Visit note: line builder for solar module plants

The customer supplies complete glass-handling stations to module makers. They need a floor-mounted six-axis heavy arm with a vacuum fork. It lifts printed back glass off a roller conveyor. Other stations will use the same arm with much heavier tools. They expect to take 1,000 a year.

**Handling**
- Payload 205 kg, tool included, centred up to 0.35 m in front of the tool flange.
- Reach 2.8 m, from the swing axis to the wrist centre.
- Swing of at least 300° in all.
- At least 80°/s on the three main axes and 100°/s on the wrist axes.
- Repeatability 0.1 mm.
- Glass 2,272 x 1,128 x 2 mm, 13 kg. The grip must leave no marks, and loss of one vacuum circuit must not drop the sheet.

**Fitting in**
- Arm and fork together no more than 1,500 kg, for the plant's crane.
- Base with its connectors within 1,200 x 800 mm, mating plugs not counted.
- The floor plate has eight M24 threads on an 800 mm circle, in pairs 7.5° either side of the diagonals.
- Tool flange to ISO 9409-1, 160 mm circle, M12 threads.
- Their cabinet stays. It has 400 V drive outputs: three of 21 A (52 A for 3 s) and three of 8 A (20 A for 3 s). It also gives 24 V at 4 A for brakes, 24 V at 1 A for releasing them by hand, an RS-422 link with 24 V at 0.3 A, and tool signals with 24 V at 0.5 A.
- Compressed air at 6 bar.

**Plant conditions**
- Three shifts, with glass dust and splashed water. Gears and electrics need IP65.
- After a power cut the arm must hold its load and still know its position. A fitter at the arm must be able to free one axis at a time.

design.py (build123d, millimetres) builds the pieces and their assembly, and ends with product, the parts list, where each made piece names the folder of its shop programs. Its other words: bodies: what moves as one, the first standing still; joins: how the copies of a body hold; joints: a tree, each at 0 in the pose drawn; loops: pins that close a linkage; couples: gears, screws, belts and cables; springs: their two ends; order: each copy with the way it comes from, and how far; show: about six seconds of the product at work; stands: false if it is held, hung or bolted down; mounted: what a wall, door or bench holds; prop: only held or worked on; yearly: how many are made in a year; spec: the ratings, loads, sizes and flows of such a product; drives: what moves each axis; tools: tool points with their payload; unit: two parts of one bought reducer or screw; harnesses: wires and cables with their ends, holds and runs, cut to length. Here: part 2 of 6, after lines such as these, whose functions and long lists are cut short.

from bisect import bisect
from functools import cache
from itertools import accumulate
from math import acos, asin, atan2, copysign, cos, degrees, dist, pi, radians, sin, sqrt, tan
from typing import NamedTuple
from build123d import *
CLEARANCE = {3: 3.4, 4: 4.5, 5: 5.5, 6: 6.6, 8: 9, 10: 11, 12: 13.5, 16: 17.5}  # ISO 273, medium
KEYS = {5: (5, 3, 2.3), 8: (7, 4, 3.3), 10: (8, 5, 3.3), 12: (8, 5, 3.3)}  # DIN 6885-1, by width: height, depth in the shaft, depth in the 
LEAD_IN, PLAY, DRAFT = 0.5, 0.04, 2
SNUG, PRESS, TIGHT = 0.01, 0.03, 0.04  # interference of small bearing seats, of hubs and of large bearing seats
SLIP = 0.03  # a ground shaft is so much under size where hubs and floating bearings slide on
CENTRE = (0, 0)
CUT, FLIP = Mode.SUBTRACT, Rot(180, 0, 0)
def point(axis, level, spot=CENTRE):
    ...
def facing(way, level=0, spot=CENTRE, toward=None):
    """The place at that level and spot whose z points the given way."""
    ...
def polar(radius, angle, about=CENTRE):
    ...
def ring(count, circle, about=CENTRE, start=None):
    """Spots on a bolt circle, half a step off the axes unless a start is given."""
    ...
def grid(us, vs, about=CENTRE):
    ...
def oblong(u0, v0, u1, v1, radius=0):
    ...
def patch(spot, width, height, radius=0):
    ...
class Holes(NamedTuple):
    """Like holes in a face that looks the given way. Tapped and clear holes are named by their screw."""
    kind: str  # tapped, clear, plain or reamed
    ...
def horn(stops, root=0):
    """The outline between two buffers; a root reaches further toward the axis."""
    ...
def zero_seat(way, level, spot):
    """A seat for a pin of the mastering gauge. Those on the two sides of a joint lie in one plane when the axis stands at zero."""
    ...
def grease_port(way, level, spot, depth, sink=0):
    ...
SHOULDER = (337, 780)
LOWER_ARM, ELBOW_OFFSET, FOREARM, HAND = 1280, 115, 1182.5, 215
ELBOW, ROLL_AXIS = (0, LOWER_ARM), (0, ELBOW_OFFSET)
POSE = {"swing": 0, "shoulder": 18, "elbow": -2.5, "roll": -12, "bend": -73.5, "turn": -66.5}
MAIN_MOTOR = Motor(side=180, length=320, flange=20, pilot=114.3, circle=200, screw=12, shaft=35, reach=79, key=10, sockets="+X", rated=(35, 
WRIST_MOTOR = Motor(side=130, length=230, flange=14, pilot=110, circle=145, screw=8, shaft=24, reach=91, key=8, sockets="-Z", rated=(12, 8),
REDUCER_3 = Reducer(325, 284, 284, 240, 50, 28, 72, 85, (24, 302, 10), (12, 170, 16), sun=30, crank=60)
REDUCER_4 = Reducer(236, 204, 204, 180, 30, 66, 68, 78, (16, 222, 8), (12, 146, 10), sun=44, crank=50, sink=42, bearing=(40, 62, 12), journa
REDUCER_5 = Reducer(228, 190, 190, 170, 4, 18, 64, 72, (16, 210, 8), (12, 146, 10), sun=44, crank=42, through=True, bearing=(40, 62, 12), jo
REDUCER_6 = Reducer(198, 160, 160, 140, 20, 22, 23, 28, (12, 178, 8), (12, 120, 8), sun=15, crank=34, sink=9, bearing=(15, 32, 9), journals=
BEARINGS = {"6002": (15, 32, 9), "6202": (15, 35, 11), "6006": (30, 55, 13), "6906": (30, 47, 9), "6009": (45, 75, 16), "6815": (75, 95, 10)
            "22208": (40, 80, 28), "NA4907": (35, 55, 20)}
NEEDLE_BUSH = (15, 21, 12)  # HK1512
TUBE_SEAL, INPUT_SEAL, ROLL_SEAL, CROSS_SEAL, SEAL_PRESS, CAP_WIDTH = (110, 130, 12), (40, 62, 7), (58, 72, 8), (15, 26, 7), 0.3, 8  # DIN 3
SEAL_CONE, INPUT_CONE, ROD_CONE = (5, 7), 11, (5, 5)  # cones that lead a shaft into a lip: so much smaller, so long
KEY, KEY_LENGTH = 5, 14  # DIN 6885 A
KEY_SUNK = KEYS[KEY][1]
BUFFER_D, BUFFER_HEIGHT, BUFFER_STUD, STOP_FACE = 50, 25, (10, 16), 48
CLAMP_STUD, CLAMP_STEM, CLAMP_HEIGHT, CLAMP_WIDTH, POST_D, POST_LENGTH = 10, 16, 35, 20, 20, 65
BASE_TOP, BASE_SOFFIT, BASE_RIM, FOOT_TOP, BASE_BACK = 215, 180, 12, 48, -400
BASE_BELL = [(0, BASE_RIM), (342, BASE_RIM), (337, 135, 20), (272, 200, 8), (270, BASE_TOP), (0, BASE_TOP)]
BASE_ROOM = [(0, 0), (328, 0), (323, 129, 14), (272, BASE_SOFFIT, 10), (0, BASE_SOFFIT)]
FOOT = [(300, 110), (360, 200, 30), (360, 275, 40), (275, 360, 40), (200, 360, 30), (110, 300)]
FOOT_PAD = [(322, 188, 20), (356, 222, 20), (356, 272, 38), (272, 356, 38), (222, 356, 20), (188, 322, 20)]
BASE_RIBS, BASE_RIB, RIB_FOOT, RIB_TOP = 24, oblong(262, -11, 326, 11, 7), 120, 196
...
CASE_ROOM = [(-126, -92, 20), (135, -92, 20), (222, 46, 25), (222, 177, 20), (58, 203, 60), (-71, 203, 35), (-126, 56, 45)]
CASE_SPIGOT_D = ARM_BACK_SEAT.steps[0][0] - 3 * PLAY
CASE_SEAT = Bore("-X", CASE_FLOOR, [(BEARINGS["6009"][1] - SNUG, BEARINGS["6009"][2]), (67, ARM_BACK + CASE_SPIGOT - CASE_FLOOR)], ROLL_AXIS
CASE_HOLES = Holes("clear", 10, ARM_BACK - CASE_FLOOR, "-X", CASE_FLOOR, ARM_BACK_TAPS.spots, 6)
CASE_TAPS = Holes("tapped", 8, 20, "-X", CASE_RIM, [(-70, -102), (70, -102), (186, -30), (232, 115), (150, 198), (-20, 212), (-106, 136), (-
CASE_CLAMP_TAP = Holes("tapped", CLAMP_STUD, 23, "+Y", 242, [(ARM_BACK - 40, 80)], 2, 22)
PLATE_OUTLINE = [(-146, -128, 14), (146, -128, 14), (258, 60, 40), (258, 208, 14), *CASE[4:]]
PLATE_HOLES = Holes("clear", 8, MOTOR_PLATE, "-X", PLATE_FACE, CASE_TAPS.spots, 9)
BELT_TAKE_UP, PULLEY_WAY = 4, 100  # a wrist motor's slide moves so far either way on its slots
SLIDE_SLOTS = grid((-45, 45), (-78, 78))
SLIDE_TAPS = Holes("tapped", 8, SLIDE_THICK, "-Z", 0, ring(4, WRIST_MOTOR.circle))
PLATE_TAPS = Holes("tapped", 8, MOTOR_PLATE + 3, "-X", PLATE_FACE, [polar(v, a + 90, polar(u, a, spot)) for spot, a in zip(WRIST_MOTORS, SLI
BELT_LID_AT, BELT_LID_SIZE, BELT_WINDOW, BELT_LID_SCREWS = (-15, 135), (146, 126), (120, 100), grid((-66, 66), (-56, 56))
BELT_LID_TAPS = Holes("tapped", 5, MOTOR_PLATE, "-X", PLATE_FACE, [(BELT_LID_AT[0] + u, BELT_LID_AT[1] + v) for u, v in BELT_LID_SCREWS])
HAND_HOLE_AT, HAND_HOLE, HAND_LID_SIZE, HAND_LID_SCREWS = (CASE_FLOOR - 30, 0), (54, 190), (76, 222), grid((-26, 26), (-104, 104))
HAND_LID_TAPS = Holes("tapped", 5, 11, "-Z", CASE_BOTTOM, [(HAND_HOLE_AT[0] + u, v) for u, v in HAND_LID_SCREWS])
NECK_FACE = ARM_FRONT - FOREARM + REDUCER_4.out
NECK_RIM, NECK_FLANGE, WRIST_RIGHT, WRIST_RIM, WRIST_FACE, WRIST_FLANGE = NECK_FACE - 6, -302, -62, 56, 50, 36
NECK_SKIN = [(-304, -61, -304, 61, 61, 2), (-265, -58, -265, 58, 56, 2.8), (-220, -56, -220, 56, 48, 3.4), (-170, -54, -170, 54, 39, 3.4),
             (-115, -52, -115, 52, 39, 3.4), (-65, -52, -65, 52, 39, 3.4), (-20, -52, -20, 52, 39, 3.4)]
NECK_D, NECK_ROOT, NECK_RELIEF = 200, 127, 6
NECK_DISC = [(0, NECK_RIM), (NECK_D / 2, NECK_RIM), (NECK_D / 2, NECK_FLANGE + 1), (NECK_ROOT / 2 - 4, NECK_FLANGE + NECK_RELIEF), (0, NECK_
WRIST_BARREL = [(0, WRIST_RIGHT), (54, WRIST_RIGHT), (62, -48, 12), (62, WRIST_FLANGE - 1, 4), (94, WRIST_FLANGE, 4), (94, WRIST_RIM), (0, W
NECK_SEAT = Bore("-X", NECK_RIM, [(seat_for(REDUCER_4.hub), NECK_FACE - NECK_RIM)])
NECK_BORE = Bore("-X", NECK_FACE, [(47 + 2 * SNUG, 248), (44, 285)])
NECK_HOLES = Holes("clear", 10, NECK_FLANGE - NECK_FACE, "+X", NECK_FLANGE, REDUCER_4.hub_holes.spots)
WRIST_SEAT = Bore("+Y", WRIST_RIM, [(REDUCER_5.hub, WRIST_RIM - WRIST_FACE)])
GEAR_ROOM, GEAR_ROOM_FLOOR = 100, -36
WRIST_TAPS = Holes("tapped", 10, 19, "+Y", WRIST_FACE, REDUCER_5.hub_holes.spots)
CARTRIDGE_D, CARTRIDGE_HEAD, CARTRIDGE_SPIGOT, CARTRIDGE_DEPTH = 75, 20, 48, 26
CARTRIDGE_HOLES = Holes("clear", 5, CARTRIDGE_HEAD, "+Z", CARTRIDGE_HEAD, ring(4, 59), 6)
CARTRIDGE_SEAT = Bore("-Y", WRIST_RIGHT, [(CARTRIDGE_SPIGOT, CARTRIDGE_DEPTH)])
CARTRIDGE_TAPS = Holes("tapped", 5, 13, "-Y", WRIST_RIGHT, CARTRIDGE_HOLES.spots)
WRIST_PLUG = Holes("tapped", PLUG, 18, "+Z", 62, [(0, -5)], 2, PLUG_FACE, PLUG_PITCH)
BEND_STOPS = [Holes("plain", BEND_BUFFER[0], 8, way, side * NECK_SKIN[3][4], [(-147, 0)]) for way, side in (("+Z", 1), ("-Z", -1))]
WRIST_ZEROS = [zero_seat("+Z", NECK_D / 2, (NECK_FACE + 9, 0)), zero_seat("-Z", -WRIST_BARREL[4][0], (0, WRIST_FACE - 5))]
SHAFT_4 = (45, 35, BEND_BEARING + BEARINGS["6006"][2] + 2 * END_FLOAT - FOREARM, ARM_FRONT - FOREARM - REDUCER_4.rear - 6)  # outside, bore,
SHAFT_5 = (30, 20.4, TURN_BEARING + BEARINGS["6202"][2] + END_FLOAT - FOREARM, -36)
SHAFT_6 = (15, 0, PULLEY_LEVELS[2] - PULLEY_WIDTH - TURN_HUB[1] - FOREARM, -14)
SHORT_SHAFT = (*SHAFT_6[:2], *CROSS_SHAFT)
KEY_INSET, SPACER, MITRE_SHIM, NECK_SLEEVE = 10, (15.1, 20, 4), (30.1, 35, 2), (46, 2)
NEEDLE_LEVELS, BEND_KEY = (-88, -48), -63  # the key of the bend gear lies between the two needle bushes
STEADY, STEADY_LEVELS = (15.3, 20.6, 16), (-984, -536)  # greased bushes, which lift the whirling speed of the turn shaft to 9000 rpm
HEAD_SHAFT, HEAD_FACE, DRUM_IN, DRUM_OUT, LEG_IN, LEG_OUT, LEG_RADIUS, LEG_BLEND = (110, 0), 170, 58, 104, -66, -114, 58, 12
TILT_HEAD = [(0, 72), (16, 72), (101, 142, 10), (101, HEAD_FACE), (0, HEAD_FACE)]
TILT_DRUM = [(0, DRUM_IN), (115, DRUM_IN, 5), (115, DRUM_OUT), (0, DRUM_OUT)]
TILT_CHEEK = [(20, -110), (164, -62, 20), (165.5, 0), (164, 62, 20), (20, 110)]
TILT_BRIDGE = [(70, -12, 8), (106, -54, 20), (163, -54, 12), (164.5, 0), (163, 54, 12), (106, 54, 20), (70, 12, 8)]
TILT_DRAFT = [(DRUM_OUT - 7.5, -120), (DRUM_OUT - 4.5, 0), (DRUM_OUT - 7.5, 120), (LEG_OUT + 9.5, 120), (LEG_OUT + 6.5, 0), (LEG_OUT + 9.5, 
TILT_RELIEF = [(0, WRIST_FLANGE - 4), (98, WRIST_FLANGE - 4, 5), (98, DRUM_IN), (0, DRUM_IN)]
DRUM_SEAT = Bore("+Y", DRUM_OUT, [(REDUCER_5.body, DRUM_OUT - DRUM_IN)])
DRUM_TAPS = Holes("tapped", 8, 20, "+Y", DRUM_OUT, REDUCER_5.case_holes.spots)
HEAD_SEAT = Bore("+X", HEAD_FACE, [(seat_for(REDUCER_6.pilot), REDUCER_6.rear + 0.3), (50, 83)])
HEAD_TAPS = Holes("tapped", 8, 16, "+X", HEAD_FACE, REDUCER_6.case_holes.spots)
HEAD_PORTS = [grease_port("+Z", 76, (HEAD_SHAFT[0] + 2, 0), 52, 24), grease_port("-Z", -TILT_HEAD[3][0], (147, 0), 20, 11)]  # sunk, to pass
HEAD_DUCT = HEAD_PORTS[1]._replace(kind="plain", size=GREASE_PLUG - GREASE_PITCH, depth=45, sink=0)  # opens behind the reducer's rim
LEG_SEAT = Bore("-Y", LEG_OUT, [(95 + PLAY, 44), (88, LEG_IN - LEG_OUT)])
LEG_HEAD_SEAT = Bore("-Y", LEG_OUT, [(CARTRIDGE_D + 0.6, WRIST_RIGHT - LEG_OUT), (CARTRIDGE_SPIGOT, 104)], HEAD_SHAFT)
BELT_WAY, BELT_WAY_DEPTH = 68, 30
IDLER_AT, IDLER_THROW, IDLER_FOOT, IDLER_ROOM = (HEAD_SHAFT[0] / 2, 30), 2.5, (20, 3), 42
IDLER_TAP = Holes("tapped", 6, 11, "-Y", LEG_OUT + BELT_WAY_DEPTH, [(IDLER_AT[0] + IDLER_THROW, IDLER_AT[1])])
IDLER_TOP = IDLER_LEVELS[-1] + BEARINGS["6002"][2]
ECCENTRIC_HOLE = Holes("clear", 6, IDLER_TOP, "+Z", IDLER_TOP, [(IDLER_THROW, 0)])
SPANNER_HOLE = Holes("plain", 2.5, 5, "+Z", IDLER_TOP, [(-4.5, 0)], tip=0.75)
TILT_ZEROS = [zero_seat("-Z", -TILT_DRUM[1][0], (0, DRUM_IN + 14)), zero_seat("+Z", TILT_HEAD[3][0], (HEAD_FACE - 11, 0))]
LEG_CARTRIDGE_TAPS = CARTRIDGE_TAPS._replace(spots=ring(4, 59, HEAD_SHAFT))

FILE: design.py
LEG_TAPS = Holes("tapped", 4, 10, "-Y", LEG_OUT, [polar(53, a) for a in (140, 220)] + grid((25, HEAD_SHAFT[0] - 25), (-49, 49)) + [polar(50, a, HEAD_SHAFT) for a in (-40, 40)])
BELT_COVER, BELT_COVER_EDGE = 10, 4
BELT_COVER_HOLES = Holes("clear", 4, BELT_COVER, "+Z", BELT_COVER, LEG_TAPS.spots, 5)
DRUM_COVER = [(0, 10), (95.1, 10), (95.1, 0), (114, 0), (114, 11), (111, 14), (92, 14), (86, 17), (0, 17)]
DRUM_COVER_HOLES = Holes("clear", 8, 14, "+Z", 14, REDUCER_5.case_holes.spots, 8)
DRUM_PORT = grease_port("+Z", DRUM_COVER[-1][1], (-70, 0), DRUM_COVER[-1][1] - DRUM_COVER[0][1])
DISC_D, DISC_THICK, DISC_RIM, DISC_RECESS, DISC_RECESS_DEPTH = 200, HAND - HEAD_FACE - REDUCER_6.out, 4, 100, 8  # ISO 9409-1-160-11-M12
DISC_HOLES = Holes("clear", 8, DISC_THICK, "+Z", DISC_THICK, REDUCER_6.hub_holes.spots, 9)
TOOL_TAPS = Holes("tapped", 12, DISC_THICK + DISC_RIM + 4, "+Z", DISC_THICK, ring(12, 160, start=-90)[1:])
DISC_DOWEL = Holes("reamed", 12, DISC_THICK + DISC_RIM, "+Z", DISC_THICK, [(0, -80)])
DISC_ZERO = zero_seat("+Y", DISC_D / 2, (0, DISC_THICK / 2))

# ---- Fork, about the tool face with x along the tines
ADAPTER_HALF, ADAPTER_FOOT, ADAPTER_FRONT, ADAPTER_HEIGHT, PLATE = 115, 15, -100, 190, 10
TINE, TINE_LENGTH, TINE_BACK, TINES = 40, 1270, 92, (-965, -235, 280, 697, 950)
BEAM_FACE, BEAM_THICK, BEAM_WIDTH, BEAM_ENDS = TINE_BACK + PLATE, 12, 200, (-1015, 1000)
BEAM_DEPTH, BEAM_WALL = 50, 4  # a closed extrusion, whose thick wall takes the threads
BEAM_SECTION = oblong(0, BEAM_FACE, BEAM_WIDTH, BEAM_FACE + BEAM_DEPTH, 2)
BEAM_HOLLOW = oblong(BEAM_WALL, BEAM_FACE + BEAM_THICK, BEAM_WIDTH - BEAM_WALL, BEAM_FACE + BEAM_DEPTH - BEAM_WALL, 3)
SLOT = [(-4, 21), (-4, 15.5), (-10, 15.5), (-10, 13), (-4.5, 7.5), (4.5, 7.5), (10, 13), (10, 15.5), (4, 15.5), (4, 21)]  # slot 8
TINE_CORE, TINE_CORNER, SLOT_LIP = 6.8, 4, TINE_BACK - 4.5
ROOT_WIDTH, ROOT_STATIONS, GUSSET_AT = 100, (25, 100, 175), 104
FOOT_HOLES = Holes("clear", 12, ADAPTER_FOOT, "+X", ADAPTER_FOOT, TOOL_TAPS.spots[::2])
FOOT_DOWEL = Holes("reamed", 12, ADAPTER_FOOT, "+X", ADAPTER_FOOT, DISC_DOWEL.spots)
FOOT_SEAT = Holes("reamed", 25, ADAPTER_FOOT, "-X", 0, [CENTRE])
BACK_HOLES = Holes("clear", 10, PLATE, "-Z", TINE_BACK, grid((55, 110, 165), (-80, 80)))
BACK_WINDOW = oblong(55, -50, 150, 50, 8)
GUSSET = [(ADAPTER_FOOT, TINE_BACK), (ADAPTER_FOOT, ADAPTER_FRONT + 6), (ADAPTER_FOOT + 10, ADAPTER_FRONT + 6), (ADAPTER_HEIGHT - 6, TINE_BACK - 10), (ADAPTER_HEIGHT - 6, TINE_BACK)]
ROOT_HOLES = Holes("clear", 8, PLATE, "-Z", TINE_BACK, grid((14, 36, 120, 164, 186), (-37, 37)))
ROOT_SLOTS, ROOT_SLOT = grid((78,), (-37, 37)), (44, 10)
ROOT_TINE_HOLES = Holes("clear", 8, PLATE, "+Z", BEAM_FACE, grid(ROOT_STATIONS, (0,)))
CUP_STATIONS, CUP_OFFSET, CUP_D, PLUNGER, PLUNGER_TOP, CUP_HEIGHT, VACUUM_BORE = (480, 1125), 48, 70, 16, 15, 22, 4
BRACKET_WIDTH, BRACKET_THICK, BRACKET_ENDS = 40, 6, (-20, 68)
BRACKET_HOLE = Holes("clear", 8, BRACKET_THICK, "+Z", TINE_BACK + BRACKET_THICK, [CENTRE])
PLUNGER_HOLE = Holes("plain", 16.5, BRACKET_THICK, "+Z", TINE_BACK + BRACKET_THICK, [(0, CUP_OFFSET)])
VALVE_AT, VALVE_SIZE, EJECTORS, EJECTOR_SIZE = (150, -450), (90, 70, 55), [(60, -830), (165, -700)], (36, 120, 32)
VALVE_HOLES = Holes("clear", 5, VALVE_SIZE[2], "+Z", VALVE_SIZE[2], grid((-36, 36), (0,)))
EJECTOR_HOLES = Holes("clear", 5, EJECTOR_SIZE[2], "+Z", EJECTOR_SIZE[2], grid((0,), (-48, 48)))
JUNCTION_AT, JUNCTION_SIZE, JUNCTION_LID = (55, -570), (100, 120, 34), 8
JUNCTION_HOLES = Holes("clear", 5, JUNCTION_SIZE[2], "+Z", JUNCTION_SIZE[2], grid((-41, 41), (-51, 51)))
CUP_PORTS = Holes("plain", VACUUM_BORE, 9, "+X", EJECTOR_SIZE[0] / 2, grid(range(28, -29, -14), (23,)))
BLOW_PORT = Holes("plain", VACUUM_BORE + 1, 92, "-Y", -EJECTOR_SIZE[1] / 2, [(9, 23)])  # opens into the cups' gallery, behind the check valve
FORK_CLAMP_TAP = Holes("tapped", CLAMP_STUD, BEAM_THICK, "-Z", BEAM_FACE, [(14, VALVE_AT[1])])
HOSE_CLAMP_TAPS = FORK_CLAMP_TAP._replace(spots=[(BEAM_WIDTH - 16, y - ROOT_WIDTH) for y in TINES[1:]])
BEAM_TAPS = [FORK_CLAMP_TAP, HOSE_CLAMP_TAPS, BACK_HOLES._replace(kind="tapped", depth=BEAM_THICK, level=BEAM_FACE),
             Holes("tapped", 8, BEAM_THICK, "-Z", BEAM_FACE, [(u, v + y) for y in TINES for u, v in ROOT_HOLES.spots]),
             Holes("plain", 16, BEAM_THICK, "-Z", BEAM_FACE, [(u, v + y) for y in TINES for u, v in ROOT_TINE_HOLES.spots]),
             Holes("tapped", 5, BEAM_THICK, "-Z", BEAM_FACE, [(at[0] + u, at[1] + v) for at, holes in zip([VALVE_AT, JUNCTION_AT, *EJECTORS], (VALVE_HOLES, JUNCTION_HOLES, EJECTOR_HOLES, EJECTOR_HOLES)) for u, v in holes.spots])]
SPARE_HOLES = Holes("clear", 6, BEAM_THICK, "-Z", BEAM_FACE, grid((100,), (-315, 132, 175, 218, 365)) + grid((125, 145), (460,)) + grid((15, 35, 145, 185), (510,)) + grid((80, 110), (820,)) + [(155, -540)])
GLASS, GLASS_AT, GLASS_FACE = (1128, 2272, 2), (864, 55), 170


# ---------------------------------------------------------------- Features

def sketch(corners, plane=Plane.XY):
    """A polygon whose corners are rounded where they have a radius."""
    turn = sum(a[0] * b[1] - b[0] * a[1] for a, b in zip(corners, [*corners[1:], corners[0]]))
    with BuildSketch(plane) as outline:
        Polygon(*[corner[:2] for corner in corners[::1 if turn > 0 else -1]], align=None)
        for u, v, radius in (corner for corner in corners if corner[2:] > (0,)):
            fillet(outline.vertices().sort_by_distance((u, v, 0))[0], radius)
    return outline.sketch


def across(axis, level):
    return Plane(facing({"X": "+X", "Y": "-Y", "Z": "+Z"}[axis], level))


def prism(corners, axis, start, end, mode=Mode.ADD, draft=0):
    """Extrudes an outline from one level to another."""
    return extrude(sketch(corners, across(axis, start)), abs(end - start), dir=point(axis, end - start).normalized(), taper=draft, mode=mode)


def turned(profile, axis="Z", spot=CENTRE, mode=Mode.ADD):
    """Revolves a profile about the axis through a spot."""
    place = Plane(facing("+" + axis, 0, spot))
    return revolve(sketch(profile, Plane(place.origin, place.x_dir, -place.y_dir)), Axis(place.origin, place.z_dir), mode=mode)


def rounds(d, axis, start, end, spots=(CENTRE,), mode=Mode.ADD):
    """A cylinder at each spot."""
    with Locations(*[facing("+" + axis, (start + end) / 2, spot) for spot in spots]):
        return Cylinder(d / 2, abs(end - start), mode=mode)


def drill(*patterns):
    for holes in patterns:
        steps = [(holes.counterbore, holes.sink)] if holes.sink else []
        steps += [(holes.d, holes.depth)] + ([(holes.size - holes.pitch, holes.drilled)] if holes.kind == "tapped" else [])
        tool = turned([*stepped(steps)[:-1], (0, -holes.drilled - holes.tip)], mode=Mode.PRIVATE)
        with Locations(*holes.mouths):
            add(tool, mode=CUT)


def bore(*bores):
    for seat in bores:
        _, (radius, _), *rest = stepped(seat.steps)
        width, depth = seat.lead_in
        tool = turned([(0, 0), (radius + width, 0), (radius, -depth), *rest], mode=Mode.PRIVATE)
        add(seat.mouth * tool, mode=CUT)


def stepped(steps):
    tops = [0] + [depth for _, depth in steps]
    return [(0, 0), *[(d / 2, -level) for (d, depth), top in zip(steps, tops) for level in (top, depth)], (0, -tops[-1])]


def skin_section(row, axis):
    """A superellipse between two points of the parting plane; both halves lean in by the draft."""
    a, b, half, fullness = point(axis, 0, row[:2]), point(axis, 0, row[2:4]), *row[4:]
    middle, along, reach, lean = (a + b) / 2, (a - b).normalized(), (a - b).length / 2, half * tan(radians(DRAFT))
    edges = []
    for side in (1, -1):
        up = point(axis, side * half)
        turns = [(cos(k * pi / 400), sin(k * pi / 400) ** (2 / fullness)) for k in range(1, 400)]
        fine = [a, *(middle + along * (reach - lean * s) * copysign(abs(c) ** (2 / fullness), c) + up * s for c, s in turns), b]
        run = [0, *accumulate((q - p).length for p, q in zip(fine, fine[1:]))]
        marks = [(bisect(run, run[-1] * k / 12) - 1, run[-1] * k / 12) for k in range(1, 12)]
        points = [a, *(fine[i] + (fine[i + 1] - fine[i]) * ((s - run[i]) / (run[i + 1] - run[i])) for i, s in marks), b]
        tangents = [(up * way - along * lean).normalized() * (run[-1] / 12) for way in (1, -1)]
        edges.append(Edge.make_spline(points, tangents, parameters=list(range(13)), scale=False))
    return Face(Wire(edges))


def inset(rows, wall):
    """The rows of the room that lies a wall inside a skin."""
    inner = []
    for k, row in enumerate(rows):
        before, after, ends = rows[max(k - 1, 0)], rows[min(k + 1, len(rows) - 1)], []
        for i, other in ((0, 2), (2, 0)):
            normal = Vector(before[i + 1] - after[i + 1], after[i] - before[i]).normalized()
            step = normal * copysign(wall, normal.dot(Vector(row[other] - row[i], row[other + 1] - row[i + 1])))
            ends += [row[i] + step.X, row[i + 1] + step.Y]
        inner.append((*ends, row[4] - wall, row[5]))
    return inner


def skin(rows, axis):
    """Lofts a sculpted body whose mould parts square to the axis."""
    return loft([skin_section(row, axis) for row in rows])


def bosses(places, d, depth, flare=6, mode=Mode.ADD):
    """A drafted boss under each place."""
    boss = turned([(0, 0), (d / 2, 0), (d / 2 + flare, -depth), (0, -depth)], mode=Mode.PRIVATE)
    with Locations(*places):
        add(boss, mode=mode)


def root_fillet(corners, axis, level, radius):
    """The stump of a prism that rises from a level, with the fillet round its root."""
    with BuildPart() as root:
        prism(corners, axis, level, level + radius + 2)
        plate = prism(patch(CENTRE, 700, 700), axis, level, level - radius)
        fillet(root.faces().filter_by(lambda face: bool(face.inner_wires()))[0].inner_wires()[0].edges(), radius)
        add(plate, mode=CUT)
    return root.part


def motor_square(motor, spot=CENTRE, angle=0, extra=0):
    return [(*polar((motor.side + extra) / sqrt(2), angle + 45 + 90 * k, spot), motor.side / 6) for k in range(4)]


def o_ring_groove(d, cord, level):
    """A groove round a pilot, in which the ring is squeezed by a quarter."""
    turned(oblong(d / 2 - 0.75 * cord, level - 0.7 * cord, d / 2, level + 0.7 * cord), mode=CUT)


def keyway(bore_d, width, start, end, play=0):
    prism(oblong(0, -(width + play) / 2, bore_d / 2 + KEYS[width][2], (width + play) / 2), "Z", start, end, CUT)


def fitted_key(shaft_d, width, start, end):
    height, sunk, _ = KEYS[width]
    prism(oblong(shaft_d / 2 - sunk, -width / 2, shaft_d / 2 - sunk + height, width / 2), "Z", start, end)


def keyseats(shaft_d, levels):
    with BuildSketch(Plane.YZ.offset(shaft_d / 2 - KEY_SUNK)) as slots:
        with Locations(*[(0, level) for level in levels]):
            SlotOverall(KEY_LENGTH, KEY, rotation=90)
    extrude(slots.sketch, KEY, mode=CUT)


# ---------------------------------------------------------------- Castings

@cache
def base_body():
    with BuildPart() as body:
        turned(BASE_BELL)
        foot = prism(FOOT, "Z", BASE_RIM, FOOT_TOP, Mode.PRIVATE, DRAFT)
        pad = prism(FOOT_PAD, "Z", BASE_RIM, 0, Mode.PRIVATE, DRAFT)
        with PolarLocations(0, 4):
            add([foot, pad])
        rib = prism(BASE_RIB, "Z", RIB_FOOT, RIB_TOP, Mode.PRIVATE, DRAFT)
        with PolarLocations(0, BASE_RIBS, 180 / BASE_RIBS):
            add(rib)
        prism(TUNNEL, "Z", BASE_RIM, TUNNEL_TOP, draft=1.2)
        turned(BASE_ROOM, mode=CUT)
        prism(TUNNEL_ROOM, "Z", 0, TUNNEL_CEILING, CUT, DRAFT)
        bosses([STOP_SEAT.mouth], STOP_BOSS, STOP_BOSS_DEPTH)
    return body.part


def make_base():
    with BuildPart() as base:
        add(base_body())
        split(bisect_by=Plane.YZ.offset(BASE_BACK))
        bore(BASE_SEAT, SUMP_SEAT, STOP_SEAT)
        drill(ANCHOR_HOLES, GUIDE_HOLES, BASE_TAPS, SUMP_TAPS, STOP_SCREW, BASE_POST_TAP, BOX_TAPS, TRAY_TAPS, DRAIN_PORT, BASE_ZERO)
    return base.part


@cache
def frame_deck():
    """The turntable, with the tail that carries the balancer and the room for the swing gears."""
    with BuildPart() as deck:
        prism(TAIL, "Z", DECK, SKIRT, draft=DRAFT)
        prism(TAIL_SIDE, "Y", -300, 100, Mode.INTERSECT)
        turned(TURNTABLE)
        prism(APRON, "Z", DECK, APRON_SOFFIT, draft=4 * DRAFT)
        prism(TAIL_PAD, "Z", DECK, TAIL_TOP, draft=2 * DRAFT)
        prism(STOP_LUG, "Z", DECK, STOP_LUG_FOOT, draft=DRAFT)
        prism(motor_square(MAIN_MOTOR, MOTOR_1_AT, MOTOR_1_ANGLE), "Z", DECK, MOTOR_1_FACE, draft=DRAFT)
        turned([(0, DECK), (TUBE_COLLAR / 2 + 8, DECK), (TUBE_COLLAR / 2 + 5, DECK_PAD), (0, DECK_PAD)])
        for d, roof, spot in ((WHEEL_ROOM, GEAR_ROOF, CENTRE), (PINION_ROOM, GEAR_ROOF, MOTOR_1_AT), *((BAY_D, BAY_ROOF, spot) for spot in BAYS)):
            turned([(0, SKIRT), (d / 2, SKIRT), (d / 2 - 2, roof), (0, roof)], "Z", spot, CUT)
    return deck.part


def frame_foot():
    """Foot and buttress, before they are cored, with the fillet that runs all round their root."""
    with BuildPart() as column:
        prism(UPRIGHT, "Y", FRAME_CHEEK, UPRIGHT_BACK)
        fillet(column.edges().filter_by(Plane.XZ).filter_by(lambda edge: edge.center().Z > DECK), UPRIGHT_EDGE)
    with BuildPart() as foot:
        prism(FOOTPRINT, "Z", DECK, POCKET_TOP)
        prism(FOOT_SIDE, "X", 0, SHOULDER[0], Mode.INTERSECT)
        add([root_fillet(FOOTPRINT, "Z", DECK, ROOT_FILLET), column.part])
    return foot.part


@cache
def frame_upright():
    """The drum for the shoulder reducer on its hollow foot, and the pocket for the boards."""
    with BuildPart() as well:
        prism(WELL, "Z", DECK, GROMMET_AT[1])
        fillet(well.edges().group_by(Axis.Z)[0], WELL_FILLET)
    with BuildPart() as upright:
        add(frame_foot())
        turned(CORE_BEAD, "Y", CORE_HOLE_AT)
        turned(SHOULDER_DRUM, "Y", SHOULDER)
        prism(motor_square(MAIN_MOTOR, SHOULDER, extra=6), "Y", OIL_ROOM_2[-1][1] + 3, MOTOR_2_FACE)
        prism(POCKET_BOX, "Y", UPRIGHT_BACK - UPRIGHT_EDGE, POCKET_FACE)
        prism(horn(SHOULDER_STOPS, 36), "Y", FRAME_CHEEK, CHIN_ROOT)
        prism(horn(SHOULDER_STOPS), "Y", CHIN_END, FRAME_CHEEK)
        turned(OIL_ROOM_2, "Y", SHOULDER, CUT)
        prism(POCKET, "Y", POCKET_FLOOR, POCKET_FACE, CUT)
        add(well.part, mode=CUT)
        prism(FOOT_CELL, "Y", *FOOT_CELL_SIDES, CUT)
        rounds(CORE_HOLE, "Y", FOOT_CELL_SIDES[1], POCKET_FACE, [CORE_HOLE_AT], CUT)
        rounds(GROMMET_SEAT, "Y", FRAME_CHEEK, POCKET_FLOOR, [GROMMET_AT], CUT)
    return upright.part


def make_frame():
    with BuildPart() as frame:
        add([frame_deck(), frame_upright()])
        split(bisect_by=Plane.YZ.offset(TAIL_END))
        bore(FRAME_SEAT_1, TUBE_BORE_SEAT, MOTOR_1_SEAT, FRAME_SEAT_2, MOTOR_2_SEAT)
        drill(FRAME_TAPS_1, TAIL_HOLES, MOTOR_1_TAPS, DECK_CLAMP_TAP, BOX_CLAMP_TAP, OIL_PLUGS_1, FRAME_EARTH)
        drill(FRAME_TAPS_2, CHEEK_CLAMP_TAP, MOTOR_2_TAPS, COVER_TAPS, OIL_PLUGS_2, *FRAME_ZEROS, *(stop.tap for stop in SHOULDER_STOPS))
    return frame.part


@cache
def cradle_body():
    with BuildPart() as body:
        skin(CRADLE_SKIN, "X")
        skin(CRADLE_STEM, "X")
        for side in (1, -1):
            turned([(r, side * y, *corner) for r, y, *corner in CRADLE_LUG], "Y")
            prism(CRADLE_WINDOW, "X", 0, side * 65, CUT, -DRAFT)
    return body.part


def make_cradle():
    with BuildPart() as cradle:
        add(cradle_body())
        bore(*CRADLE_SEATS)
        drill(CRADLE_TAPS, *KEEPER_TAPS)
    return cradle.part

@cache
def shell_body():
    with BuildPart() as body:
        turned(SHELL, "X")
        for side in (1, -1):
            turned([(r, side * y) for r, y in TRUNNION], "Y")
        prism(LIFTING_LUG, "Z", SHELL_BORE / 2, LIFTING_HOLE.spots[0][1] + 20, draft=DRAFT)
    return body.part


def make_balancer_shell():
    with BuildPart() as shell:
        add(shell_body())
        turned(SHELL_ROOM, "X", mode=CUT)
        bore(SHELL_SEAT, GUIDE_SEAT, *TRUNNION_SEATS)
        drill(SHELL_TAPS, LIFTING_HOLE)
    return shell.part


def drafted_lug(corners, y0, y1, at_x=0, faced=False):
    """A lug of the lower arm, y0 to y1 thick at at_x, that thins away from the parting. A faced one is flat at y1."""
    slope, reach = tan(radians(1.2)), 330
    sides = [[(x, y + way * slope * (abs(x) - abs(at_x))) for x in (-reach, 0, reach)] for y, way in ((y0, 1), (y1, 0 if faced else -1))]
    with BuildPart() as lug:
        prism(corners, "Y", y0 - 20, y1 + 20)
        prism(sides[0] + sides[1][::-1], "Z", -reach, LOWER_ARM + reach, Mode.INTERSECT)
    return lug.part


@cache
def lower_arm_body():
    with BuildPart() as body:
        skin(LOWER_SKIN, "X")
        turned(HUB_2, "Y")
        turned(HUB_3, "Y", ELBOW)
        for y in (BALANCER_Y + EAR_GAP / 2, BALANCER_Y - EAR_GAP / 2 - EAR_THICK):
            add(drafted_lug(EAR, y, y + EAR_THICK, EAR_AT[0]))
        for lug in (SHOULDER_LUG, FRONT_LUG, REAR_LUG):
            add(drafted_lug(lug, HUB_2_RIM - STOP_FACE, HUB_2_RIM, faced=True))
        for lug in (ELBOW_LUG, ELBOW_FRONT_LUG):
            add(drafted_lug(lug, HUB_3_RIM - STOP_FACE, HUB_3_RIM, faced=True))
        bosses(LOWER_BOSSES.seats, BOSS_D, 26)
    return body.part


@cache
def lower_arm_room():
    """The hollow of the lower arm, with the openings through which the harness and the driver pass."""
    with BuildPart() as room:
        skin(inset(LOWER_SKIN, LOWER_WALL), "X")
        rounds(560, "Y", HUB_2_BACK - 3, HUB_2_RIM, mode=CUT)
        rounds(400, "Y", HUB_3_BACK - 3, HUB_3_RIM, [ELBOW], CUT)
        for spot, rim, recess, floor, hole, back, opening in ((CENTRE, HUB_2_RIM, HUB_2_RECESS, HUB_2_FLOOR, HUB_2_HOLE, HUB_2_BACK - 3, HUB_2_OPENING),
                                                              (ELBOW, HUB_3_RIM, HUB_3_RECESS, HUB_3_FLOOR, HUB_3_HOLE, HUB_3_BACK - 3, HUB_3_OPENING)):
            turned([(0, rim + 10), (recess / 2, rim + 10), (recess / 2, floor, 4), (hole / 2, floor), (hole / 2, back - 5), (opening / 2, back - 5), (opening / 2, -420), (0, -420)], "Y", spot)
        for spot in LOWER_WINDOWS:
            prism(patch(spot, *LOWER_WINDOW, 30), "Y", -290, -160)
    return room.part


def make_lower_arm():
    with BuildPart() as arm:
        add(lower_arm_body())
        add(lower_arm_room(), mode=CUT)
        rounds(HUB_2_OPENING - 2, "Y", HUB_2_BACK, HUB_2_BACK - 6, mode=CUT)
        rounds(HUB_3_OPENING - 2, "Y", HUB_3_BACK, HUB_3_BACK - 6, [ELBOW], CUT)
        rounds(EAR_PIN_D + 10, "Y", EAR_FACE, EAR_FACE + 10, [EAR_AT], CUT)
        bore(HUB_2_SEAT, HUB_3_SEAT, EAR_SEAT)
        drill(HUB_2_HOLES, HUB_3_HOLES, HUB_2_POST, HUB_3_POST, LOWER_BOSSES, LOWER_EARTH, *LOWER_ZEROS)
    return arm.part


@cache
def upper_arm_body():
    with BuildPart() as body:
        skin(ARM_SKIN, "Y")
        turned(ARM_COLLAR, "X", ROLL_AXIS)
        turned(ELBOW_DRUM, "Y")
        length, width = ARM_PAD_SIZE
        for x, side in grid(ARM_PADS, (1, -1)):
            prism(oblong(x - length / 2, 180, x + length / 2, ARM_PAD_TOP + 5, 3), "Y", 0, side * width / 2, draft=DRAFT)
        prism(horn(ELBOW_STOPS), "Y", HORN_MIDDLE, HORN_END, draft=HORN_DRAFT)
        prism(horn(ELBOW_STOPS), "Y", HORN_MIDDLE, 0, draft=-HORN_DRAFT)
        prism(horn(ELBOW_STOPS, 36), "Y", ELBOW_FACE + 4, 0, draft=-HORN_DRAFT)
        bosses(RIGHT_CLAMP_TAPS.seats + LEFT_CLAMP_TAPS.seats, BOSS_D, 30)
    return body.part


@cache
def upper_arm_room():
    """The hollow for the wrist shafts. A wall keeps the elbow reducer's oil out of it."""
    with BuildPart() as room:
        skin(inset(ARM_SKIN, ARM_WALL), "Y")
        prism(patch(ROLL_AXIS, 500, 500), "X", *ARM_ROOM_ENDS, Mode.INTERSECT)
        rounds(REDUCER_3.d + 5, "Y", ELBOW_FACE, OIL_WALL[1], mode=CUT)
        turned(ELBOW_ROOM, "Y")
        rounds(MAIN_MOTOR.circle + 30, "Y", MOTOR_3_FACE - MOTOR_3_SEAT.steps[0][1], MOTOR_3_FACE, mode=CUT)
        rounds(ARM_BACK_CORE, "X", ARM_BACK - 10, ARM_BACK + 60, [ROLL_AXIS])
        rounds(ARM_FRONT_CORE, "X", ARM_FRONT - 60, ARM_FRONT + 10, [ROLL_AXIS])
    return room.part


def make_upper_arm():
    with BuildPart() as arm:
        add(upper_arm_body())
        add(upper_arm_room(), mode=CUT)
        turned(OIL_ROOM_3, "Y", mode=CUT)
        prism(oblong(ARM_BACK, -100, ARM_FRONT, 100), "Z", ARM_PAD_TOP, ARM_PAD_TOP + 10, CUT)
        bore(ARM_SEAT_3, SEAL_SEAT, MOTOR_3_SEAT, ARM_SEAT_4, ARM_BACK_SEAT)
        drill(ARM_TAPS_3, MOTOR_3_TAPS, ARM_TAPS_4, ARM_BACK_TAPS, PAD_TAPS, RIGHT_CLAMP_TAPS, LEFT_CLAMP_TAPS, UPPER_EARTH)
        drill(ELBOW_PLUG, ELBOW_FILLER, ROLL_INLET, *UPPER_ZEROS, *(stop.tap for stop in ELBOW_STOPS))
    return arm.part


def belt_case_body(stock=0):
    """A tray that is widest at its rim, with a spigot into the upper arm."""
    with BuildPart() as body:
        prism(CASE, "X", CASE_RIM, ARM_BACK + stock, draft=DRAFT)
        if stock:
            prism(CASE, "X", CASE_RIM, CASE_RIM - stock, draft=-DRAFT)
        turned([(0, ARM_BACK), (CASE_SPIGOT_D / 2 + stock, ARM_BACK), (CASE_SPIGOT_D / 2 + stock / 2, ARM_BACK + CASE_SPIGOT + stock), (0, ARM_BACK + CASE_SPIGOT + stock)], "X", ROLL_AXIS)
        prism(CASE_ROOM, "X", CASE_RIM - stock, CASE_FLOOR, CUT, DRAFT)
    return body.part


def make_belt_case():
    """The roll and bend belts are hung, and their tension is measured, through the hand hole under their motors."""
    with BuildPart() as case:
        add(belt_case_body())
        split(bisect_by=Plane.XY.offset(CASE_BOTTOM))
        prism(patch(HAND_HOLE_AT, *HAND_HOLE, 10), "Z", CASE_BOTTOM, CASE_ROOM[0][1] + 4, CUT)
        bore(CASE_SEAT)
        drill(CASE_HOLES, CASE_TAPS, CASE_CLAMP_TAP, HAND_LID_TAPS)
    return case.part


@cache
def wrist_body():
    with BuildPart() as body:
        skin(NECK_SKIN, "Z")
        turned(NECK_DISC, "X")
        turned(WRIST_BARREL, "Y")
    return body.part


def make_wrist_housing():
    with BuildPart() as wrist:
        add(wrist_body())
        rounds(GEAR_ROOM, "Y", GEAR_ROOM_FLOOR, WRIST_RIM, mode=CUT)
        turned(oblong(NECK_ROOT / 2, NECK_FLANGE, NECK_D, NECK_FLANGE + NECK_RELIEF), "X", mode=CUT)
        bore(NECK_SEAT, NECK_BORE, WRIST_SEAT, CARTRIDGE_SEAT)
        drill(NECK_HOLES, WRIST_TAPS, CARTRIDGE_TAPS, WRIST_PLUG, *BEND_STOPS, *WRIST_ZEROS)
    return wrist.part


def leg_outline(plane):
    with BuildSketch(plane) as outline:
        with Locations((HEAD_SHAFT[0] / 2, 0)):
            SlotCenterToCenter(HEAD_SHAFT[0], 2 * LEG_RADIUS)
    return outline.sketch


@cache
def tilt_body():
    """A fork: the drum round the bend reducer, the leg for the belt, and the head between them."""
    with BuildPart() as arch:
        add(root_fillet(TILT_BRIDGE, "Y", LEG_IN, LEG_BLEND))
        extrude(leg_outline(across("Y", LEG_IN)), -2 * LEG_BLEND, mode=Mode.INTERSECT)
    with BuildPart() as body:
        prism(TILT_CHEEK, "Y", DRUM_IN + 1, DRUM_OUT - 4)
        fillet(body.edges().group_by(Axis.Y)[-1], 10)
        prism(TILT_BRIDGE, "Y", LEG_OUT + 6, DRUM_IN + 10)
        prism(TILT_DRAFT, "X", 0, HEAD_FACE, Mode.INTERSECT)
        extrude(leg_outline(across("Y", LEG_IN)), LEG_IN - LEG_OUT)
        add(arch.part)
        turned(TILT_HEAD, "X")
        turned(TILT_DRUM, "Y")
        turned(TILT_RELIEF, "Y", mode=CUT)
    return body.part


def make_tilt_housing():
    with BuildPart() as tilt:
        add(tilt_body())
        bore(DRUM_SEAT, HEAD_SEAT, LEG_SEAT, LEG_HEAD_SEAT)
        prism(oblong(0, -BELT_WAY / 2, HEAD_SHAFT[0], BELT_WAY / 2), "Y", LEG_OUT, LEG_OUT + BELT_WAY_DEPTH, CUT)
        rounds(IDLER_ROOM, "Y", LEG_OUT, IDLER_TAP.level, IDLER_TAP.spots, CUT)
        drill(DRUM_TAPS, HEAD_TAPS, LEG_CARTRIDGE_TAPS, LEG_TAPS, IDLER_TAP, *TILT_ZEROS, *HEAD_PORTS, HEAD_DUCT)
    return tilt.part


# ---------------------------------------------------------------- Turned pieces

def shouldered(*steps, bore_d=0):
    """The profile of a shaft or bush from (diameter, start, end) steps, chamfered at both ends."""
    side = [(d / 2, level) for d, start, end in steps for level in (start, end)]
    (r0, z0), (r1, z1) = side[0], side[-1]
    return [(bore_d / 2, z0), (r0 - LEAD_IN, z0), (r0, z0 + LEAD_IN), *side[1:-1], (r1, z1 - LEAD_IN), (r1 - LEAD_IN, z1), (bore_d / 2, z1)]


def gear_blank(teeth, bore_d):
    return shouldered((MODULE * (teeth + 2), 0, GEAR_WIDTH), bore_d=bore_d)


TRUNNION_LENGTH = TRUNNION_BEARING + BEARINGS["NA4907"][2] + 0.3 - SHELL_BOSS
EAR_PIN_LENGTH = EAR_GAP + 2 * EAR_THICK - 2.4
ROLL_FLOOR = -ARM_SEAT_4.steps[0][1]
CARTRIDGE_BORE = BEARINGS["6002"][1] - SNUG
CARTRIDGE_FLOORS = (BEARINGS["6002"][2] - CARTRIDGE_DEPTH, CARTRIDGE_HEAD - BEARINGS["6002"][2])
CROSS_SEAL_FLOOR = CARTRIDGE_FLOORS[0] + CROSS_SEAL[2] + 2
HOUSING_SEAT = BEARINGS["6822"][1] - TIGHT
# The seals' track, the bearing's seat (k5), the body and the seat in the frame
TUBE_STEPS = [(TUBE_SEAL[0] - SLIP, SEAL_CONE[1] - TUBE_LENGTH, TUBE_BEARING - DECK_PAD - 2), (BEARINGS["6822"][0] + SNUG, TUBE_BEARING - DECK_PAD, TUBE_TRACK - TUBE_LENGTH),
              (TUBE_D - 1, TUBE_TRACK + 3 - TUBE_LENGTH, -TUBE_SEAT - 3), (TUBE_D + 2 * PRESS, -TUBE_SEAT, 0)]
SPRING_HUB = SPRINGS["core"][1] - 2 * SPRINGS["core"][0] - 4
GUIDE_RING_BORE = ROD_D + 3 * PRESS  # it closes as the ring is pressed in
PROFILES = {
    "stop pin": shouldered((STOP_PIN_D - 2 * PLAY, -STOP_SEAT.steps[0][1], STOP_PIN_HEIGHT)),
    "cable tube": [(TUBE_BORE / 2 + LEAD_IN, -TUBE_LENGTH), ((TUBE_SEAL[0] - SEAL_CONE[0]) / 2, -TUBE_LENGTH), *((d / 2, level) for d, *levels in TUBE_STEPS for level in levels),
                   (TUBE_COLLAR / 2, 0), (TUBE_COLLAR / 2, 5), (TUBE_BORE / 2 + 5, 5), (TUBE_BORE / 2, -2), (TUBE_BORE / 2, LEAD_IN - TUBE_LENGTH)],
    "tube liner": [(TUBE_BORE / 2 - 1.5, -TUBE_LENGTH - 4), *shouldered((TUBE_BORE + 2 * PLAY, -TUBE_LENGTH - 4, 5), (TUBE_BORE + 10, 5, LINER_TOP))[1:-1],
                   (LINER_BORE / 2 + 2, LINER_TOP), (LINER_BORE / 2, LINER_TOP - 4), (LINER_BORE / 2, -TUBE_LENGTH)],
    "seal housing": [*shouldered((HOUSING_D, HOUSING_BOTTOM, HOUSING_HOLES.level), (HOUSING_FLANGE[0], HOUSING_HOLES.level, SUMP_BOTTOM), (HOUSING_D, SUMP_BOTTOM, HOUSING_TOP), bore_d=HOUSING_LIP[0])[:-1],
                     (HOUSING_SEAT / 2 + LEAD_IN, HOUSING_TOP), (HOUSING_SEAT / 2, HOUSING_TOP - LEAD_IN), (HOUSING_SEAT / 2, TUBE_BEARING), (TUBE_SEAL[1] / 2 + LEAD_IN, TUBE_BEARING),
                     (TUBE_SEAL[1] / 2, TUBE_BEARING - 1.5), (TUBE_SEAL[1] / 2, TUBE_SEALS[0]), (HOUSING_LIP[0] / 2, TUBE_SEALS[0])],
    "clamp post": shouldered((CLAMP_STUD, -14, -3), (CLAMP_STUD - 2.4, -3, 0), (POST_D, 0, POST_LENGTH)),
    "end cover": shouldered((SHELL_MOUTH - 3 * PLAY, -COVER_SPIGOT, 0), (END_COVER_D, 0, END_COVER_THICK), bore_d=GUIDE_D),
    "end cap": [(0, GUIDE_HEAD[1]), (GUIDE_HEAD[0] / 2 + 1, GUIDE_HEAD[1]), (GUIDE_HEAD[0] / 2 + 1, 0), (CAP_D / 2, 0), (CAP_D / 2, CAP_THICK),
                (48, CAP_THICK), (46, CAP_THICK + 3), (28, CAP_THICK + 3), (26, CAP_THICK + 6), (0, CAP_THICK + 6)],
    "guide bar": shouldered((GUIDE_D - 2 * PLAY, -GUIDE_LENGTH, -END_COVER_THICK - COVER_SPIGOT), (GUIDE_D + PRESS, -END_COVER_THICK - COVER_SPIGOT, 0), (GUIDE_HEAD[0], 0, GUIDE_HEAD[1])),
    "guide ring": [((GUIDE_RING_BORE + ROD_CONE[0]) / 2, SHELL_WALL - SHELL_NOSE), *shouldered((GUIDE_RING_D + 3 * PRESS, SHELL_WALL - SHELL_NOSE, -WIPER[2]), bore_d=GUIDE_RING_BORE)[1:],
                   (GUIDE_RING_BORE / 2, SHELL_WALL - SHELL_NOSE + ROD_CONE[1])],
    "piston": [*shouldered((PISTON_D, 0, PISTON_RIM), (SPRING_HUB, PISTON_RIM, PISTON_THICK), bore_d=PISTON_SEAT)[1:],
               (PISTON_SEAT / 2, ROD_HEAD[1]), (ROD_HEAD[0] / 2 + 1, ROD_HEAD[1]), (ROD_HEAD[0] / 2 + 1, 0)],
    "piston rod": [*shouldered((ROD_HEAD[0], 0, ROD_HEAD[1]), (PISTON_SEAT + 3 * PRESS, ROD_HEAD[1], PISTON_THICK), (ROD_D - 2 * PLAY, PISTON_THICK, ROD_LENGTH))[:-3],
                   (ROD_D / 2 - PLAY, ROD_LENGTH - ROD_CONE[1]), ((ROD_D - ROD_CONE[0]) / 2, ROD_LENGTH), ((EYE_THREAD - 3) / 2, ROD_LENGTH),
                   *shouldered((EYE_THREAD - 3, ROD_LENGTH, ROD_LENGTH + THREAD_RELIEF), (EYE_THREAD, ROD_LENGTH + THREAD_RELIEF, ROD_LENGTH + EYE_STUD))[3:]],
    "pulley spacer": shouldered((MOTOR_HUB[0], 0, BELT_STEP), bore_d=WRIST_MOTOR.shaft + 0.1),
    "ear pin": shouldered((EAR_PIN_D + SNUG, -EAR_PIN_LENGTH, 0), (EAR_PIN_D + 8, 0, PIN_HEAD)),
    "trunnion pin": shouldered((TRUNNION_D, -TRUNNION_LENGTH - 30, 0), (TRUNNION_CAP, 0, PIN_HEAD)),
    "trunnion keeper": [(0, KEEPER_ROOM[1]), (KEEPER_ROOM[0] / 2, KEEPER_ROOM[1]), *shouldered((KEEPER_SPIGOT - 2 * PLAY, -KEEPER_DEPTH, 0), (KEEPER_D, 0, KEEPER_THICK), bore_d=KEEPER_ROOM[0])[:-1], (0, KEEPER_THICK)],
    "idler eccentric": shouldered((IDLER_FOOT[0], 0, IDLER_FOOT[1]), (BEARINGS["6002"][0] - PLAY, IDLER_FOOT[1], IDLER_TOP)),
    "shaft steady": shouldered((STEADY[1], 0, STEADY[2]), bore_d=STEADY[0]),  # its bore closes to 15.1 as it is pressed in
    "roll cover": [*shouldered((ROLL_SEAL[1] + 14, ROLL_FLOOR - ROLL_SEAL[2], ROLL_FLOOR), (REDUCER_4.pilot - PLAY, ROLL_FLOOR, ROLL_FLOOR + 5), bore_d=ROLL_SEAL[1])[:-1],
                   (ROLL_SEAL[0] / 2 + 3, ROLL_FLOOR + 5), (ROLL_SEAL[0] / 2 + 3, ROLL_FLOOR), (ROLL_SEAL[1] / 2, ROLL_FLOOR)],
    "cartridge": [(CARTRIDGE_BORE / 2, CARTRIDGE_FLOORS[0]), *shouldered((CARTRIDGE_SPIGOT - PLAY, -CARTRIDGE_DEPTH, 0), (CARTRIDGE_D, 0, CARTRIDGE_HEAD), bore_d=CARTRIDGE_BORE),
                  (CARTRIDGE_BORE / 2, CARTRIDGE_FLOORS[1]), (CROSS_SEAL[1] / 2, CARTRIDGE_FLOORS[1]), (CROSS_SEAL[1] / 2 - 2, CARTRIDGE_FLOORS[1] - 2), (CROSS_SEAL[1] / 2 - 2, CROSS_SEAL_FLOOR),
                  (CROSS_SEAL[1] / 2, CROSS_SEAL_FLOOR), (CROSS_SEAL[1] / 2, CARTRIDGE_FLOORS[0] + 1.5), (CROSS_SEAL[1] / 2 + LEAD_IN, CARTRIDGE_FLOORS[0])],
    "drum cover": DRUM_COVER,
    "centring plug": shouldered((DISC_RECESS - PLAY, 1 - DISC_RECESS_DEPTH, 0), (FOOT_SEAT.size + PRESS, 0, ADAPTER_FOOT - 1)),
    "turning disc": [(0, 0), (REDUCER_6.hub / 2, 0), (REDUCER_6.hub / 2, LEAD_IN - DISC_RIM), (REDUCER_6.hub / 2 + LEAD_IN, -DISC_RIM), *shouldered((DISC_D, -DISC_RIM, DISC_THICK))[1:-1],
                     (DISC_RECESS / 2 + LEAD_IN, DISC_THICK), (DISC_RECESS / 2, DISC_THICK - LEAD_IN), (DISC_RECESS / 2, DISC_THICK - DISC_RECESS_DEPTH), (0, DISC_THICK - DISC_RECESS_DEPTH)],
}
POST_TAP = Holes("tapped", CLAMP_STUD, 18, "+Z", POST_LENGTH, [CENTRE])
TOMMY_HOLE = Holes("plain", 6, POST_D, "+X", POST_D / 2, [(0, 25)])
EAR_PIN_TAP = Holes("tapped", 16, 26, "-Z", -EAR_PIN_LENGTH, [CENTRE])
PULLER_TAP = Holes("tapped", 16, 26, "+Z", PIN_HEAD, [CENTRE])
ROD_HOLE = Holes("plain", ROD_BORE, ROD_HOLLOW, "-Z", 0, [CENTRE], GUIDE_BUSH[2], GUIDE_BUSH[1])

def turned_piece(name, *holes):
    with BuildPart() as piece:
        turned(PROFILES[name])
        drill(*holes)
    return piece.part


def make_stop_pin():
    return turned_piece("stop pin")


def make_shaft_steady():
    return turned_piece("shaft steady")


def make_tube_liner():
    return turned_piece("tube liner")


def make_trunnion_keeper():
    """Closes the bearing's grease room, and keeps the pin from walking out."""
    return turned_piece("trunnion keeper", KEEPER_HOLES, KEEPER_NIPPLE)


def make_idler_eccentric():
    """Turned with a pin spanner until the wrist belt is taut, and then screwed down."""
    return turned_piece("idler eccentric", ECCENTRIC_HOLE, SPANNER_HOLE)


def make_roll_cover():
    return turned_piece("roll cover")


def make_cable_tube():
    """Its lower end is hardened and plunge-ground, for two lips and a bearing."""
    return turned_piece("cable tube")


def make_seal_housing():
    return turned_piece("seal housing", HOUSING_HOLES)


def make_pulley_spacer():
    """Sets a motor's pulley one belt further from the shaft's shoulder."""
    with BuildPart() as spacer:
        turned(PROFILES["pulley spacer"])
        keyway(WRIST_MOTOR.shaft, WRIST_MOTOR.key, 0, BELT_STEP, 5 * PLAY)
    return spacer.part


def make_clamp_post():
    return turned_piece("clamp post", POST_TAP, TOMMY_HOLE)


def make_end_cover():
    return turned_piece("end cover", END_COVER_HOLES, CAP_TAPS)


def make_end_cap():
    return turned_piece("end cap", CAP_HOLES)


def make_guide_bar():
    return turned_piece("guide bar")


def make_guide_ring():
    return turned_piece("guide ring")


def make_piston():
    return turned_piece("piston")


def make_piston_rod():
    return turned_piece("piston rod", ROD_HOLE)


def make_ear_pin():
    return turned_piece("ear pin", EAR_PIN_TAP)


def make_trunnion_pin():
    return turned_piece("trunnion pin", PULLER_TAP)


def make_cartridge():
    """A lip seal between its bearings keeps the gears' grease from the belt."""
    return turned_piece("cartridge", CARTRIDGE_HOLES)


def make_centring_plug():
    return turned_piece("centring plug")


def make_drum_cover():
    return turned_piece("drum cover", DRUM_COVER_HOLES, DRUM_PORT)


def make_turning_disc():
    return turned_piece("turning disc", DISC_HOLES, TOOL_TAPS, DISC_DOWEL, DISC_ZERO)


def spur_gear(teeth, bore_d, key_width):
    pitch, pressure = MODULE * teeth / 2, radians(20)
    base, root, tip = pitch * cos(pressure), pitch - 1.25 * MODULE, pitch + 1.2 * MODULE

    def flank(radius):
        roll = acos(min(base / radius, 1))
        return polar(radius, degrees(pi / (2 * teeth) + BACKLASH / (2 * pitch) + tan(roll) - roll - tan(pressure) + pressure))

    left = [flank(root + (tip - root) * k / 8) for k in range(9)]
    right = [(x, -y) for x, y in left]
    with BuildPart() as gear:
        turned(gear_blank(teeth, bore_d))
        with BuildSketch(mode=Mode.PRIVATE) as gap:
            with BuildLine():
                Spline(left)
                Line(left[-1], right[-1])
                Spline(right)
                Line(right[0], left[0])
            make_face()
        with BuildSketch():
            with PolarLocations(0, teeth, 180 / teeth):
                add(gap.sketch)
        extrude(amount=GEAR_WIDTH, dir=(0, 0, 1), mode=CUT)
        keyway(bore_d, key_width, 0, GEAR_WIDTH)
    return gear.part


def make_swing_wheel():
    return spur_gear(WHEEL_TEETH, WHEEL_BORE, WHEEL_KEY)


def make_swing_pinion():
    return spur_gear(PINION_TEETH, MAIN_MOTOR.shaft, MAIN_MOTOR.key)


def shaft_profile(sizes, land, width):
    """Full size only on the land that a locating bearing sits on or that needles run on."""
    d, bore_d, back, front = sizes
    return shouldered((d - SLIP, 0, land - back), (d, land - back, land + width - back), (d - SLIP, land + width - back, front - back), bore_d=bore_d)


def key_levels(sizes, front=None):
    return KEY_INSET, (front or sizes[3] - KEY_INSET) - sizes[2]


NEEDLE_SEAT = (NEEDLE_BUSH[1], NEEDLE_LEVELS[0] - SHAFT_5[2], SHAFT_5[3] - SHAFT_5[2])  # diameter, start, end
RACE = (NEEDLE_LEVELS[0] - 2, SHAFT_5[3] - NEEDLE_LEVELS[0] + 4)
SEAL_TRACK = (CROSS_SEAL_FLOOR - WRIST_RIGHT - CROSS_SEAL[2] - 4, CROSS_SEAL[2] + 8)
SHAFTS = {
    "roll shaft": (SHAFT_4, shaft_profile(SHAFT_4, CASE_FLOOR - FOREARM, BEARINGS["6009"][2]), key_levels(SHAFT_4)),
    "bend shaft": (SHAFT_5, shaft_profile(SHAFT_5, NECK_FACE + NECK_BORE.steps[0][1] - BEARINGS["6906"][2], BEARINGS["6906"][2]), key_levels(SHAFT_5, BEND_KEY)),
    "turn shaft": (SHAFT_6, shaft_profile(SHAFT_6, *RACE), key_levels(SHAFT_6)),
    "cross shaft": (SHORT_SHAFT, shaft_profile(SHORT_SHAFT, -WRIST_RIGHT - CARTRIDGE_DEPTH, CARTRIDGE_DEPTH + CARTRIDGE_HEAD), key_levels(SHORT_SHAFT)),
}


def wrist_shaft(name):
    """A ground shaft with a chamfer and a keyseat at each end."""
    sizes, profile, keys = SHAFTS[name]
    with BuildPart() as shaft:
        turned(profile)
        keyseats(sizes[0], keys)
    return shaft.part


def make_roll_shaft():
    return wrist_shaft("roll shaft")


def make_bend_shaft():
    with BuildPart() as shaft:
        add(wrist_shaft("bend shaft"))
        rounds(NEEDLE_SEAT[0], "Z", *NEEDLE_SEAT[1:], mode=CUT)
    return shaft.part


def make_turn_shaft():
    return wrist_shaft("turn shaft")


def make_cross_shaft():
    return wrist_shaft("cross shaft")


SLEEVE_LENGTH = NECK_BORE.steps[0][1] - 2 * BEARINGS["6906"][2]


def make_neck_sleeve():
    return make_ring(NECK_SLEEVE[0] - 2 * NECK_SLEEVE[1], NECK_SLEEVE[0], SLEEVE_LENGTH)


def eye_at(shoulder):
    return polar(BALANCER_LEVER, 180 + BALANCER_DIP - shoulder, SHOULDER)


EYE_AT = eye_at(POSE["shoulder"])
ROD_BACK = dist(PIVOT, EYE_AT) - EYE_NECK - ROD_LENGTH
SPRING_SEAT = ROD_BACK + PISTON_RIM


def coil_spring(wire, outside, coils):
    """Neighbours are wound to opposite hands."""
    return make_ring(outside - 2 * wire, outside, SHELL_WALL - SPRING_SEAT)


def make_outer_spring():
    return coil_spring(*SPRINGS["outer"])


def make_inner_spring():
    return coil_spring(*SPRINGS["inner"])


def make_core_spring():
    return coil_spring(*SPRINGS["core"])


# ---------------------------------------------------------------- Milled, sawn and sheet pieces

def rod_eye_body():
    with BuildPart() as body:
        with BuildSketch() as outline:
            Circle(EYE_D / 2)
            Rectangle(EYE_NECK + 3, EYE_WIDTH, align=(Align.MAX, Align.CENTER))
            fillet(outline.vertices().filter_by(lambda corner: -EYE_NECK + 1 < corner.X < 0), 12)
        extrude(amount=EYE_THICK / 2, taper=DRAFT)
        mirror(about=Plane.XY)
    return body.part


def make_rod_eye():
    with BuildPart() as eye:
        add(rod_eye_body())
        split(bisect_by=Plane.YZ.offset(-EYE_NECK))
        bore(EYE_SEAT)
        drill(EYE_TAP, EYE_NIPPLE)
    return eye.part


def make_motor_plate():
    """The turn belt, which lies next to it, is hung and measured through its window."""
    with BuildPart() as plate:
        prism(PLATE_OUTLINE, "X", CASE_RIM, PLATE_FACE)
        rounds(PULLEY_WAY, "X", CASE_RIM, PLATE_FACE, WRIST_MOTORS, CUT)
        prism(patch(BELT_LID_AT, *BELT_WINDOW, 12), "X", CASE_RIM, PLATE_FACE, CUT)
        drill(PLATE_HOLES, PLATE_TAPS, BELT_LID_TAPS)
    return plate.part


def slide_blank():
    with BuildPart() as blank:
        with BuildSketch():
            RectangleRounded(*SLIDE_SIZE, 10)
            Circle((WRIST_MOTOR.pilot + LEAD_IN) / 2, mode=CUT)
            with Locations(*SLIDE_SLOTS):
                SlotCenterToCenter(2 * BELT_TAKE_UP, CLEARANCE[8] + 1, rotation=90, mode=CUT)
        extrude(amount=SLIDE_THICK)
    return blank.part


def make_motor_slide():
    with BuildPart() as slide:
        add(slide_blank())
        drill(SLIDE_TAPS)
    return slide.part


def make_belt_lid():
    return panel(patch(CENTRE, *BELT_LID_SIZE, 7), SHEET, [(CLEARANCE[5], BELT_LID_SCREWS)])


def make_hand_lid():
    return panel(patch(CENTRE, *HAND_LID_SIZE, 7), SHEET, [(CLEARANCE[5], HAND_LID_SCREWS)])


def make_sump_cover():
    """Closes the swing reducer's oil room from below, round the seal housing."""
    with BuildPart() as cover:
        rounds(SUMP_D, "Z", SUMP_BOTTOM, SUMP_FACE)
        rounds(SUMP_SPIGOT, "Z", SUMP_FACE, SUMP_TOP)
        rounds(SUMP_HOLE, "Z", SUMP_BOTTOM, SUMP_TOP, mode=CUT)
        drill(SUMP_HOLES, DRAIN_TAP, HOUSING_TAPS)
    return cover.part


def make_cable_tray():
    """Closes the base from below. The harness glides on it as the swing axis winds it up"""
    with BuildPart() as tray:
        rounds(TRAY_D, "Z", 0, SHEET)
        rounds(CLEARANCE[5], "Z", 0, SHEET, TRAY_TAPS.spots, CUT)
        rounds(TRAY_WEEP, "Z", 0, SHEET, TRAY_WEEPS, CUT)
    return tray.part


def make_belt_cover():
    with BuildPart() as cover:
        extrude(leg_outline(Plane.XY), BELT_COVER)
        chamfer(cover.edges().group_by(Axis.Z)[-1], BELT_COVER_EDGE)
        drill(BELT_COVER_HOLES)
    return cover.part


def panel(outline, thickness, holes=(), windows=()):
    """A flat piece with round holes (diameter, spots) and windows."""
    with BuildPart() as sheet:
        prism(outline, "Z", 0, thickness)
        for d, spots in holes:
            rounds(d, "Z", 0, thickness, spots, CUT)
        for window in windows:
            prism(window, "Z", 0, thickness, CUT)
    return sheet.part
